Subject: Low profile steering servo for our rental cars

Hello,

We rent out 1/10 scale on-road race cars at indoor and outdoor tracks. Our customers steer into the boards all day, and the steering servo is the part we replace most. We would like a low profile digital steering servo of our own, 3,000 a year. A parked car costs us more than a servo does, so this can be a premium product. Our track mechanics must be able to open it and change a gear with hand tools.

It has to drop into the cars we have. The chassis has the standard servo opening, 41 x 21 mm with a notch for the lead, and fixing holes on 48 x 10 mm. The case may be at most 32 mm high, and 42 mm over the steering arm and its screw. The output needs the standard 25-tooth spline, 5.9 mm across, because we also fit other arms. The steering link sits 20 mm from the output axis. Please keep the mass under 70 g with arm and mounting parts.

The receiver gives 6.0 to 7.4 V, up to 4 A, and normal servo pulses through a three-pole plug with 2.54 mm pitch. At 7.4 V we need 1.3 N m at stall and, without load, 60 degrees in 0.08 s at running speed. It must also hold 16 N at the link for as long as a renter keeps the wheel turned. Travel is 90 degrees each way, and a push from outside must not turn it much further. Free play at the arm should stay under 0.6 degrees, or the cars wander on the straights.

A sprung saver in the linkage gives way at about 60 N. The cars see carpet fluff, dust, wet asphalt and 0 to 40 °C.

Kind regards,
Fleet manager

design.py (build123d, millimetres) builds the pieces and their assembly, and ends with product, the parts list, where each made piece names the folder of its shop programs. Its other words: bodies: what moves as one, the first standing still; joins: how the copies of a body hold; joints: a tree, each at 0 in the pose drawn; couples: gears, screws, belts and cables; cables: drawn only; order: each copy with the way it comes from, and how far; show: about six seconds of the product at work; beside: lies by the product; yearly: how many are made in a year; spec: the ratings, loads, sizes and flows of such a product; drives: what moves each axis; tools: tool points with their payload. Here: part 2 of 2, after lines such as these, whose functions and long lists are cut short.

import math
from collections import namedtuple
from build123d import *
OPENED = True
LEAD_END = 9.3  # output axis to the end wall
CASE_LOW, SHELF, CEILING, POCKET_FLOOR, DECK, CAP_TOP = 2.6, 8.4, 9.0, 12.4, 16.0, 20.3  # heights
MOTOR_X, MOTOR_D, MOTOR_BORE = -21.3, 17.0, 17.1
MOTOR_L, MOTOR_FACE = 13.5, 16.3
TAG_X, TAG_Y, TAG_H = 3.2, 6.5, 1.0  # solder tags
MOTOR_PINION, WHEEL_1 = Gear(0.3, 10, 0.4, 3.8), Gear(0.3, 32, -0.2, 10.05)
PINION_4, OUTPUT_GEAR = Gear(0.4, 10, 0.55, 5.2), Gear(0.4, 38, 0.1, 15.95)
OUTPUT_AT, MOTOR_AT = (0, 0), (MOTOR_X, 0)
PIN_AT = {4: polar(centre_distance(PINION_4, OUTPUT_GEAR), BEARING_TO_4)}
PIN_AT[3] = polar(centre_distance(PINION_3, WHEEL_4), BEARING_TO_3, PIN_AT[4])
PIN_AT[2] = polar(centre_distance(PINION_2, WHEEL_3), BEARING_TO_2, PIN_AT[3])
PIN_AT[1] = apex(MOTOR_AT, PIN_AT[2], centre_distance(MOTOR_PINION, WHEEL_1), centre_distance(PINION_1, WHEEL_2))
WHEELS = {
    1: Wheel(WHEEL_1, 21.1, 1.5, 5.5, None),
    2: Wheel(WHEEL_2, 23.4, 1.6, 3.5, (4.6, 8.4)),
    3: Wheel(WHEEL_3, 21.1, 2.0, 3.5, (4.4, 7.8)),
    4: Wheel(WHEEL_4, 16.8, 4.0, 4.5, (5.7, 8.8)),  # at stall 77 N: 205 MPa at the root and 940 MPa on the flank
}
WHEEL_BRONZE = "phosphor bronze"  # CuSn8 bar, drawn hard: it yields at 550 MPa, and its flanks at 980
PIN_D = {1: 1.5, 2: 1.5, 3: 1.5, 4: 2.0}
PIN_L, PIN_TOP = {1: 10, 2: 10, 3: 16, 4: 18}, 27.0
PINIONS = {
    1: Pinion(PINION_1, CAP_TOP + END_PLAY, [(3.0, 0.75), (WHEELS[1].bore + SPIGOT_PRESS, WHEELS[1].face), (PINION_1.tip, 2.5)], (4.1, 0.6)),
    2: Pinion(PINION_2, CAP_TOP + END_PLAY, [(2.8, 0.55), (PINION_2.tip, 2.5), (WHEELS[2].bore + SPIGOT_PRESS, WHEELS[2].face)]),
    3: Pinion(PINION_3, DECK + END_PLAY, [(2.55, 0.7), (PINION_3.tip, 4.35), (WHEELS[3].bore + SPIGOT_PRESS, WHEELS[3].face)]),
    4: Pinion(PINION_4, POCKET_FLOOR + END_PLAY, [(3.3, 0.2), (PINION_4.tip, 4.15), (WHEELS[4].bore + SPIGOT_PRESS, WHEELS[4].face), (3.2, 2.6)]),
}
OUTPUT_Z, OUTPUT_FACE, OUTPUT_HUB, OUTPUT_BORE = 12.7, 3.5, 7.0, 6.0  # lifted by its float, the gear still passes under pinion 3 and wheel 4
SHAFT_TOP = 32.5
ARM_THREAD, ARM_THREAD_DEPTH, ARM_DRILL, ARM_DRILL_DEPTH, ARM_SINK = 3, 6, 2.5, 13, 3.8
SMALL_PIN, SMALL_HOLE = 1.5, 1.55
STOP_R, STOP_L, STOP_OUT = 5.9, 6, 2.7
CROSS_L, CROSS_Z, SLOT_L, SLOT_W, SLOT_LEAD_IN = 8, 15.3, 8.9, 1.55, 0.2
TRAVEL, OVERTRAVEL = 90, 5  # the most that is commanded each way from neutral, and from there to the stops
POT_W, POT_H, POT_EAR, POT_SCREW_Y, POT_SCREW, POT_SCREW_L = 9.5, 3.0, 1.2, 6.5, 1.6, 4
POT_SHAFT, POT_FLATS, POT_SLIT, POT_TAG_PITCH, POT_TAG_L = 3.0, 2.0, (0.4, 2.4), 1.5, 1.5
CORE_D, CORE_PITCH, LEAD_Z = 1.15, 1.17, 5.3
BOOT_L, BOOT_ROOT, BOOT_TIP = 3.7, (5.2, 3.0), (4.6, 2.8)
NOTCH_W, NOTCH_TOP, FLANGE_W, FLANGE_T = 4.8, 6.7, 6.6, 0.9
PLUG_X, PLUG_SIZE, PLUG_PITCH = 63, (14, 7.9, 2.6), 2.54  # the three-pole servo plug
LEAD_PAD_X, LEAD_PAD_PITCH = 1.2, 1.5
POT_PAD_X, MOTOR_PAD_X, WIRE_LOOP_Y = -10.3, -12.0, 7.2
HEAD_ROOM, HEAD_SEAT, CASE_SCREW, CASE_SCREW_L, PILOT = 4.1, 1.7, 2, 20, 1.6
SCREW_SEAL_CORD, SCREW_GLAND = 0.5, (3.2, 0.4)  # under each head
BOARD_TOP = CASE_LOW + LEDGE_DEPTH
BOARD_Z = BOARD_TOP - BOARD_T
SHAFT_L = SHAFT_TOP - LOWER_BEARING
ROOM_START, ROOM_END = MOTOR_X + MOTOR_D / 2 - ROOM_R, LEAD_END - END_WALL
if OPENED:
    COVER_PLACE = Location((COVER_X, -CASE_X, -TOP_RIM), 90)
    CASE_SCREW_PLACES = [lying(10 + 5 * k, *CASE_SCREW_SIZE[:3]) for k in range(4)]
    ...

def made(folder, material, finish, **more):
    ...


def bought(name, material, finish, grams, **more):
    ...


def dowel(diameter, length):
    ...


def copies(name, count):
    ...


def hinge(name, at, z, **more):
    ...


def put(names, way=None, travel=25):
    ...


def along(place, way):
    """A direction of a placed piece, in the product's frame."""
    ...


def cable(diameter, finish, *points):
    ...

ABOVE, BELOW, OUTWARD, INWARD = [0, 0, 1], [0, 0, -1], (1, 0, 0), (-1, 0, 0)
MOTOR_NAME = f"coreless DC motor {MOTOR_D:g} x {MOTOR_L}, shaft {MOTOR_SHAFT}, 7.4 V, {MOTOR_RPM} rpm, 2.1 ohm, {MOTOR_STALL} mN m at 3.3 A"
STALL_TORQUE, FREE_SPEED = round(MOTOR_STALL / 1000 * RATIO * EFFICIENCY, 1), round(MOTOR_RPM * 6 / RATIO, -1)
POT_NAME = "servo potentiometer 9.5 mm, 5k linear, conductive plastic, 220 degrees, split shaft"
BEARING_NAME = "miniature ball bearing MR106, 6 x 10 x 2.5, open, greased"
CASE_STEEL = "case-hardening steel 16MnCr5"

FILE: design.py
TAKEN_OFF = ["Top cover-1", *copies("Case screw", 4), *copies("Screw seal", 4), "Arm-1", "Lock washer-1", "Arm screw-1"]
ON_OUTPUT = [] if OPENED else ["Bearing inner ring-2", "Arm-1", "Lock washer-1", "Arm screw-1"]

product = {
    "name": "Low profile digital steering servo",
    "yearly": 3000,
    "pieces": {
        "Middle case": made("middle_case", "aluminium 6061-T6", "black anodised"),
        "Top cover": made("top_cover", "PBT-GF30", "black plastic"),  # it doesn't swell in damp air, so its seats stay over the pins
        "Bottom cover": made("bottom_cover", "PA6-GF30", "black plastic"),
        "Motor pinion": made("motor_pinion", "brass C360", "brass"),
        "Wheel 1": made("wheel_1", "stainless steel 303", "stainless steel"),
        **{f"Wheel {k}": made(f"wheel_{k}", WHEEL_BRONZE, "#c9a551 bronze") for k in (2, 3, 4)},
        **{f"Pinion {k}": made(f"pinion_{k}", CASE_STEEL, "steel") for k in (1, 2)},
        **{f"Pinion {k}": made(f"pinion_{k}", CASE_STEEL, "#5c5d62 blackened steel") for k in (3, 4)},
        "Output gear": made("output_gear", CASE_STEEL, "#6a6a6e phosphate"),
        "Output shaft": made("output_shaft", "alloy steel 42CrMo4", "#6a6a6e phosphate",
                             threads=[{"male": False, "d": ARM_THREAD, "pitch": 0.5, "from": [0, 0, SHAFT_L], "to": [0, 0, SHAFT_L - ARM_THREAD_DEPTH]}]),
        "Arm": made("arm", "PA6-GF30", "black plastic"),
        "Strain relief": made("strain_relief", "rubber NBR", "black rubber"),
        "Insulating pad": made("insulating_pad", "foam", "dark grey foam"),
        "Control board": made("control_board", "FR4", "green"),
        "Motor": bought(MOTOR_NAME, "steel, nickel plated", "nickel", 15.5),
        "Motor shaft": bought(MOTOR_NAME, "stainless steel", "steel", 0.15),
        "Potentiometer": bought(POT_NAME, "PBT", "dark blue plastic", 0.7),
        "Potentiometer shaft": bought(POT_NAME, "acetal", "white plastic", 0.05),
        "Bearing outer ring": bought(BEARING_NAME, "bearing steel", "steel", 0.35),
        "Bearing inner ring": bought(BEARING_NAME, "bearing steel", "steel", 0.2),
        "Short pin": dowel(PIN_D[1], PIN_L[1]),
        "Long pin": dowel(PIN_D[3], PIN_L[3]),
        "Thick pin": dowel(PIN_D[4], PIN_L[4]),
        "Stop pin": dowel(SMALL_PIN, STOP_L),
        "Cross pin": bought(f"grooved pin {SMALL_PIN} x {CROSS_L}, centre grooves, hardened steel, ISO 8742", "hardened steel", "steel", 0.11),
        "Case seal": bought("O-ring 35 x 0.8, silicone 40 Shore A", "silicone", "black rubber", 0.07),
        "Screw seal": {"bought": f"ORING {CASE_SCREW}x{SCREW_SEAL_CORD}", "material": "rubber NBR", "finish": "black rubber"},
        "Shaft seal": {"bought": "ORING 6x1", "material": "rubber NBR", "finish": "black rubber"},
        "Sensor screw": {"bought": f"ISO7045 M{POT_SCREW}x{POT_SCREW_L}"},
        "Case screw": {"bought": f"TAPPING {CASE_SCREW}x{CASE_SCREW_L}"},
        "Arm screw": {"bought": "ISO7045 M3x6"},
        "Lock washer": bought("serrated lock washer A 3.2, DIN 6798", "spring steel", "zinc steel", 0.05),
        "Grommet": bought("servo mounting grommet for a 4.3 mm hole, 2.5 mm tab", "rubber NBR", "black rubber", 0.08),
        "Eyelet": bought("servo mounting eyelet 3 x 4.5, brass", "brass", "brass", 0.12),
        "Plug": bought("servo plug, 3 poles, 2.54 mm pitch, 4 A", "nylon", "black plastic", 0.5),
    },
    "bodies": {
        "case": ["Middle case-1"],
        "output": ["Output shaft-1", "Output gear-1", "Cross pin-1", "Stop pin-1", "Bearing inner ring-1", "Potentiometer shaft-1", *ON_OUTPUT],
        **{f"gear {k}": [f"Wheel {k}-1", f"Pinion {k}-1"] for k in WHEELS},
        "rotor": ["Motor shaft-1", "Motor pinion-1"],
    },
    "joins": [
        ["Motor-1", "Middle case-1", "glue"],
        ["Motor pinion-1", "Motor shaft-1", "press"],  # and wetted with retaining compound, which alone holds ten times the stall torque
        *[[pin, "Middle case-1", "press"] for pin in ("Short pin-1", "Short pin-2", "Long pin-1", "Thick pin-1")],
        ["Bearing outer ring-1", "Middle case-1", "press"],
        *[[f"Pinion {k}-1", f"Wheel {k}-1", "press"] for k in WHEELS],
        ["Cross pin-1", "Output shaft-1", "press"],
        ["Output gear-1", "Output shaft-1", "press"],  # and wetted with retaining compound, which also fills the slot round the pin
        ["Potentiometer shaft-1", "Output shaft-1", "press"],  # only by the spring of its split end
        *[[screw, "Middle case-1", "glue"] for screw in copies("Sensor screw", 2)],  # thread locker
        ["Stop pin-1", "Output gear-1", "glue"],  # retaining compound
        ["Insulating pad-1", "Bottom cover-1", "glue"],
        ["Bearing outer ring-2", "Top cover-1", "press"],  # light: in use it is shut in between the shoulder and the shaft's collar
        *[[seal, "Middle case-1", "press"] for seal in copies("Case seal", 2)],  # stretched on
        *[[f"Screw seal-{k}", f"Case screw-{k}", "press"] for k in (1, 2, 3, 4)],  # pushed over the thread
        *[[f"Eyelet-{k}", f"Grommet-{k}", "press"] for k in (1, 2, 3, 4)],
        *([] if OPENED else [["Arm-1", "Output shaft-1", "press"]]),
    ],
    "joints": [
        hinge("output", OUTPUT_AT, OUTPUT_Z, range=[-TRAVEL, TRAVEL]),
        *[hinge(f"gear {k}", PIN_AT[k], WHEELS[k].z) for k in (4, 3, 1)],
        hinge("gear 2", PIN_AT[2], WHEELS[2].z, lifts_off=OPENED),  # the top one: only the cover keeps it on its pin
        hinge("rotor", MOTOR_AT, MOTOR_FACE),
    ],
    # The controller ends the travel. The stops, in the top cover, lie OVERTRAVEL beyond it: only a push from outside reaches them.
    "couples": [
        {"follows": "gear 4", "drive": "output", "ratio": -OUTPUT_GEAR.teeth / PINION_4.teeth, "between": ["Pinion 4-1", "Output gear-1"]},
        *[{"follows": f"gear {k}", "drive": f"gear {k + 1}", "ratio": -WHEELS[k + 1].gear.teeth / PINIONS[k].gear.teeth,
           "between": [f"Pinion {k}-1", f"Wheel {k + 1}-1"]} for k in (3, 2, 1)],
        {"follows": "rotor", "drive": "gear 1", "ratio": -WHEEL_1.teeth / MOTOR_PINION.teeth, "between": ["Motor pinion-1", "Wheel 1-1"]},
    ],
    # 1.3 N m at stall, a quarter of it continuously; 60 degrees in 0.08 s
    "drives": [{"joint": "output", "by": ["Motor-1", "Motor shaft-1"], "rated": STALL_TORQUE / 4, "peak": STALL_TORQUE, "speed": FREE_SPEED}],
    "tools": [{"on": "Output shaft-1", "at": [0, 0, SHAFT_TOP], "payload_kg": 1.6}],
    # Supply: one rail, 6.0 to 7.4 V and 3.3 A at stall, from the receiver through the plug and lead to the board (J1).
    # Logic: 3.3 V, 10 mA, from the board's regulator. Command pulse: third core of the lead, to the controller.
    # Motor: MOSFET bridge, two wires from J2. A shunt under the bridge gives the controller the motor's current: it ends each
    # pulse at 3.3 A, also at 8.4 V and on reversing, and after 1 s of stall holds 0.83 A, the continuous rating, until the load eases.
    # Potentiometer: 3.3 V, wiper and ground, three wires from J3.
    # There is no brake and no stop button: the controller, programmed at TP1, switches the bridge off when pulses fail.
    "cables": [
        *[cable(CORE_D, "black PVC",
                ((LEAD_PAD_X, k * LEAD_PAD_PITCH, BOARD_TOP + CORE_D / 2), OUTWARD),
                ((ROOM_END - FLANGE_T, k * CORE_PITCH, LEAD_Z), OUTWARD),
                ((LEAD_END + BOOT_L, k * CORE_PITCH, LEAD_Z), OUTWARD),
                ((PLUG_X - 21, k * CORE_PITCH, LEAD_Z), OUTWARD),
                ((PLUG_X, k * PLUG_PITCH, PLUG_SIZE[2] / 2), OUTWARD)) for k in (-1, 0, 1)],
        *[cable(0.8, f"{colour} PVC",
                ((MOTOR_X + TAG_X, k * TAG_Y, CASE_LOW - 0.4), OUTWARD),
                ((ROOM_START, k * TAG_Y, CASE_LOW - 0.4), OUTWARD),
                ((MOTOR_PAD_X, k * TAG_Y, BOARD_Z - 0.4), OUTWARD)) for k, colour in ((1, "red"), (-1, "blue"))],
        # the sensor's wires lie in a loop of 20 mm, so that the board is soldered, and lifts out, clear of the case
        *[cable(0.5, f"{colour} PVC",
                ((-POT_W / 2 - POT_TAG_L, k * POT_TAG_PITCH, CEILING - POT_H + 0.5), INWARD),
                ((POT_PAD_X + 1.8, k * POT_TAG_PITCH + 2.2, CEILING - 2 - 0.7 * k), (0, 1, 0)),
                ((POT_PAD_X, WIRE_LOOP_Y, CEILING - 2 - 0.7 * k), INWARD),
                ((POT_PAD_X - 1.5, k * POT_TAG_PITCH + 3, CEILING - 2 - 0.7 * k), (0, -1, 0)),
                ((POT_PAD_X, k * POT_TAG_PITCH, BOARD_TOP), BELOW)) for k, colour in ((-1, "red"), (0, "yellow"), (1, "green"))],
    ],
    "order": [
        put("Middle case-1"),
        put("Bearing outer ring-1, Bearing inner ring-1", ABOVE),
        put("Short pin-1, Short pin-2, Long pin-1, Thick pin-1", ABOVE),  # pressed home, before the motor
        {"group": "motor", "steps": [put("Motor-1, Motor shaft-1"), put("Motor pinion-1", ABOVE)]},
        put("@motor", BELOW),
        put("Potentiometer-1, Potentiometer shaft-1", BELOW),  # with its wires on, and set to its middle
        put(copies("Sensor screw", 2), BELOW),
        # On the bench the lead is drawn through the strain relief, wetted with neutral silicone sealant, and soldered to the board; the sensor's
        # wires are soldered in their holes, and the joints are varnished. Both go in as one; the motor's wires are soldered on the outer face.
        put("Strain relief-1, Control board-1", BELOW),
        put("Plug-1", list(OUTWARD)),  # it comes crimped to the lead
        put("Case seal-1", BELOW),
        {"group": "bottom", "steps": [put("Bottom cover-1"), put("Insulating pad-1", ABOVE)]},
        put("@bottom", BELOW),
        # The gear slides up the journal, is turned until the cross pin drops into its slot, and is then pressed onto its land.
        {"group": "output", "steps": [put("Output shaft-1"), put("Cross pin-1", list(OUTWARD)), put("Output gear-1", BELOW), put("Stop pin-1", ABOVE)]},
        put("@output", ABOVE),  # by hand, with the stop pin toward the lead
        # Each gear goes on with GREASE in its bore and on its teeth.
        *[step for k in (4, 3, 1, 2) for step in (
            {"group": f"gear {k}", "steps": [put(f"Pinion {k}-1"), put(f"Wheel {k}-1", BELOW if k == 1 else ABOVE)]}, put(f"@gear {k}", ABOVE))],
        put("Case seal-2", ABOVE),
        {"group": "top", "steps": [put("Top cover-1"), put("Shaft seal-1", BELOW), put("Bearing outer ring-2, Bearing inner ring-2", BELOW),
                                   put("Grommet-1, Grommet-2", along(COVER_PLACE, INWARD)), put("Grommet-3, Grommet-4", along(COVER_PLACE, OUTWARD)),
                                   put(copies("Eyelet", 4), BELOW)]},
        put("@top", ABOVE),  # with GREASE on its seal; the shaft centres it, then the pilots clock it, and only then the pins enter
        *[step for k, place in enumerate(CASE_SCREW_PLACES, 1) for step in (
            {"group": f"screw {k}", "steps": [put(f"Case screw-{k}"), put(f"Screw seal-{k}", along(place, BELOW))]}, put(f"@screw {k}", ABOVE if OPENED else BELOW))],
        put("Arm-1", ABOVE),
        put("Lock washer-1", ABOVE),
        put("Arm screw-1", ABOVE),
    ],
    "beside": TAKEN_OFF if OPENED else [],
    "show": [{"move": {"output": angle}, "seconds": seconds} for angle, seconds in ((45, 0.8), (-45, 1.2), (0, 0.8), (TRAVEL, 1.0), (-TRAVEL, 1.6), (0, 1.0))],
    # The mass is an estimate: 50 g for the servo, and 4 g for the arm and mounting parts.
    "spec": {"grams": 54, "volts": 7.4, "loads": [{"joint": "output", "newton_metres": STALL_TORQUE}]},
}
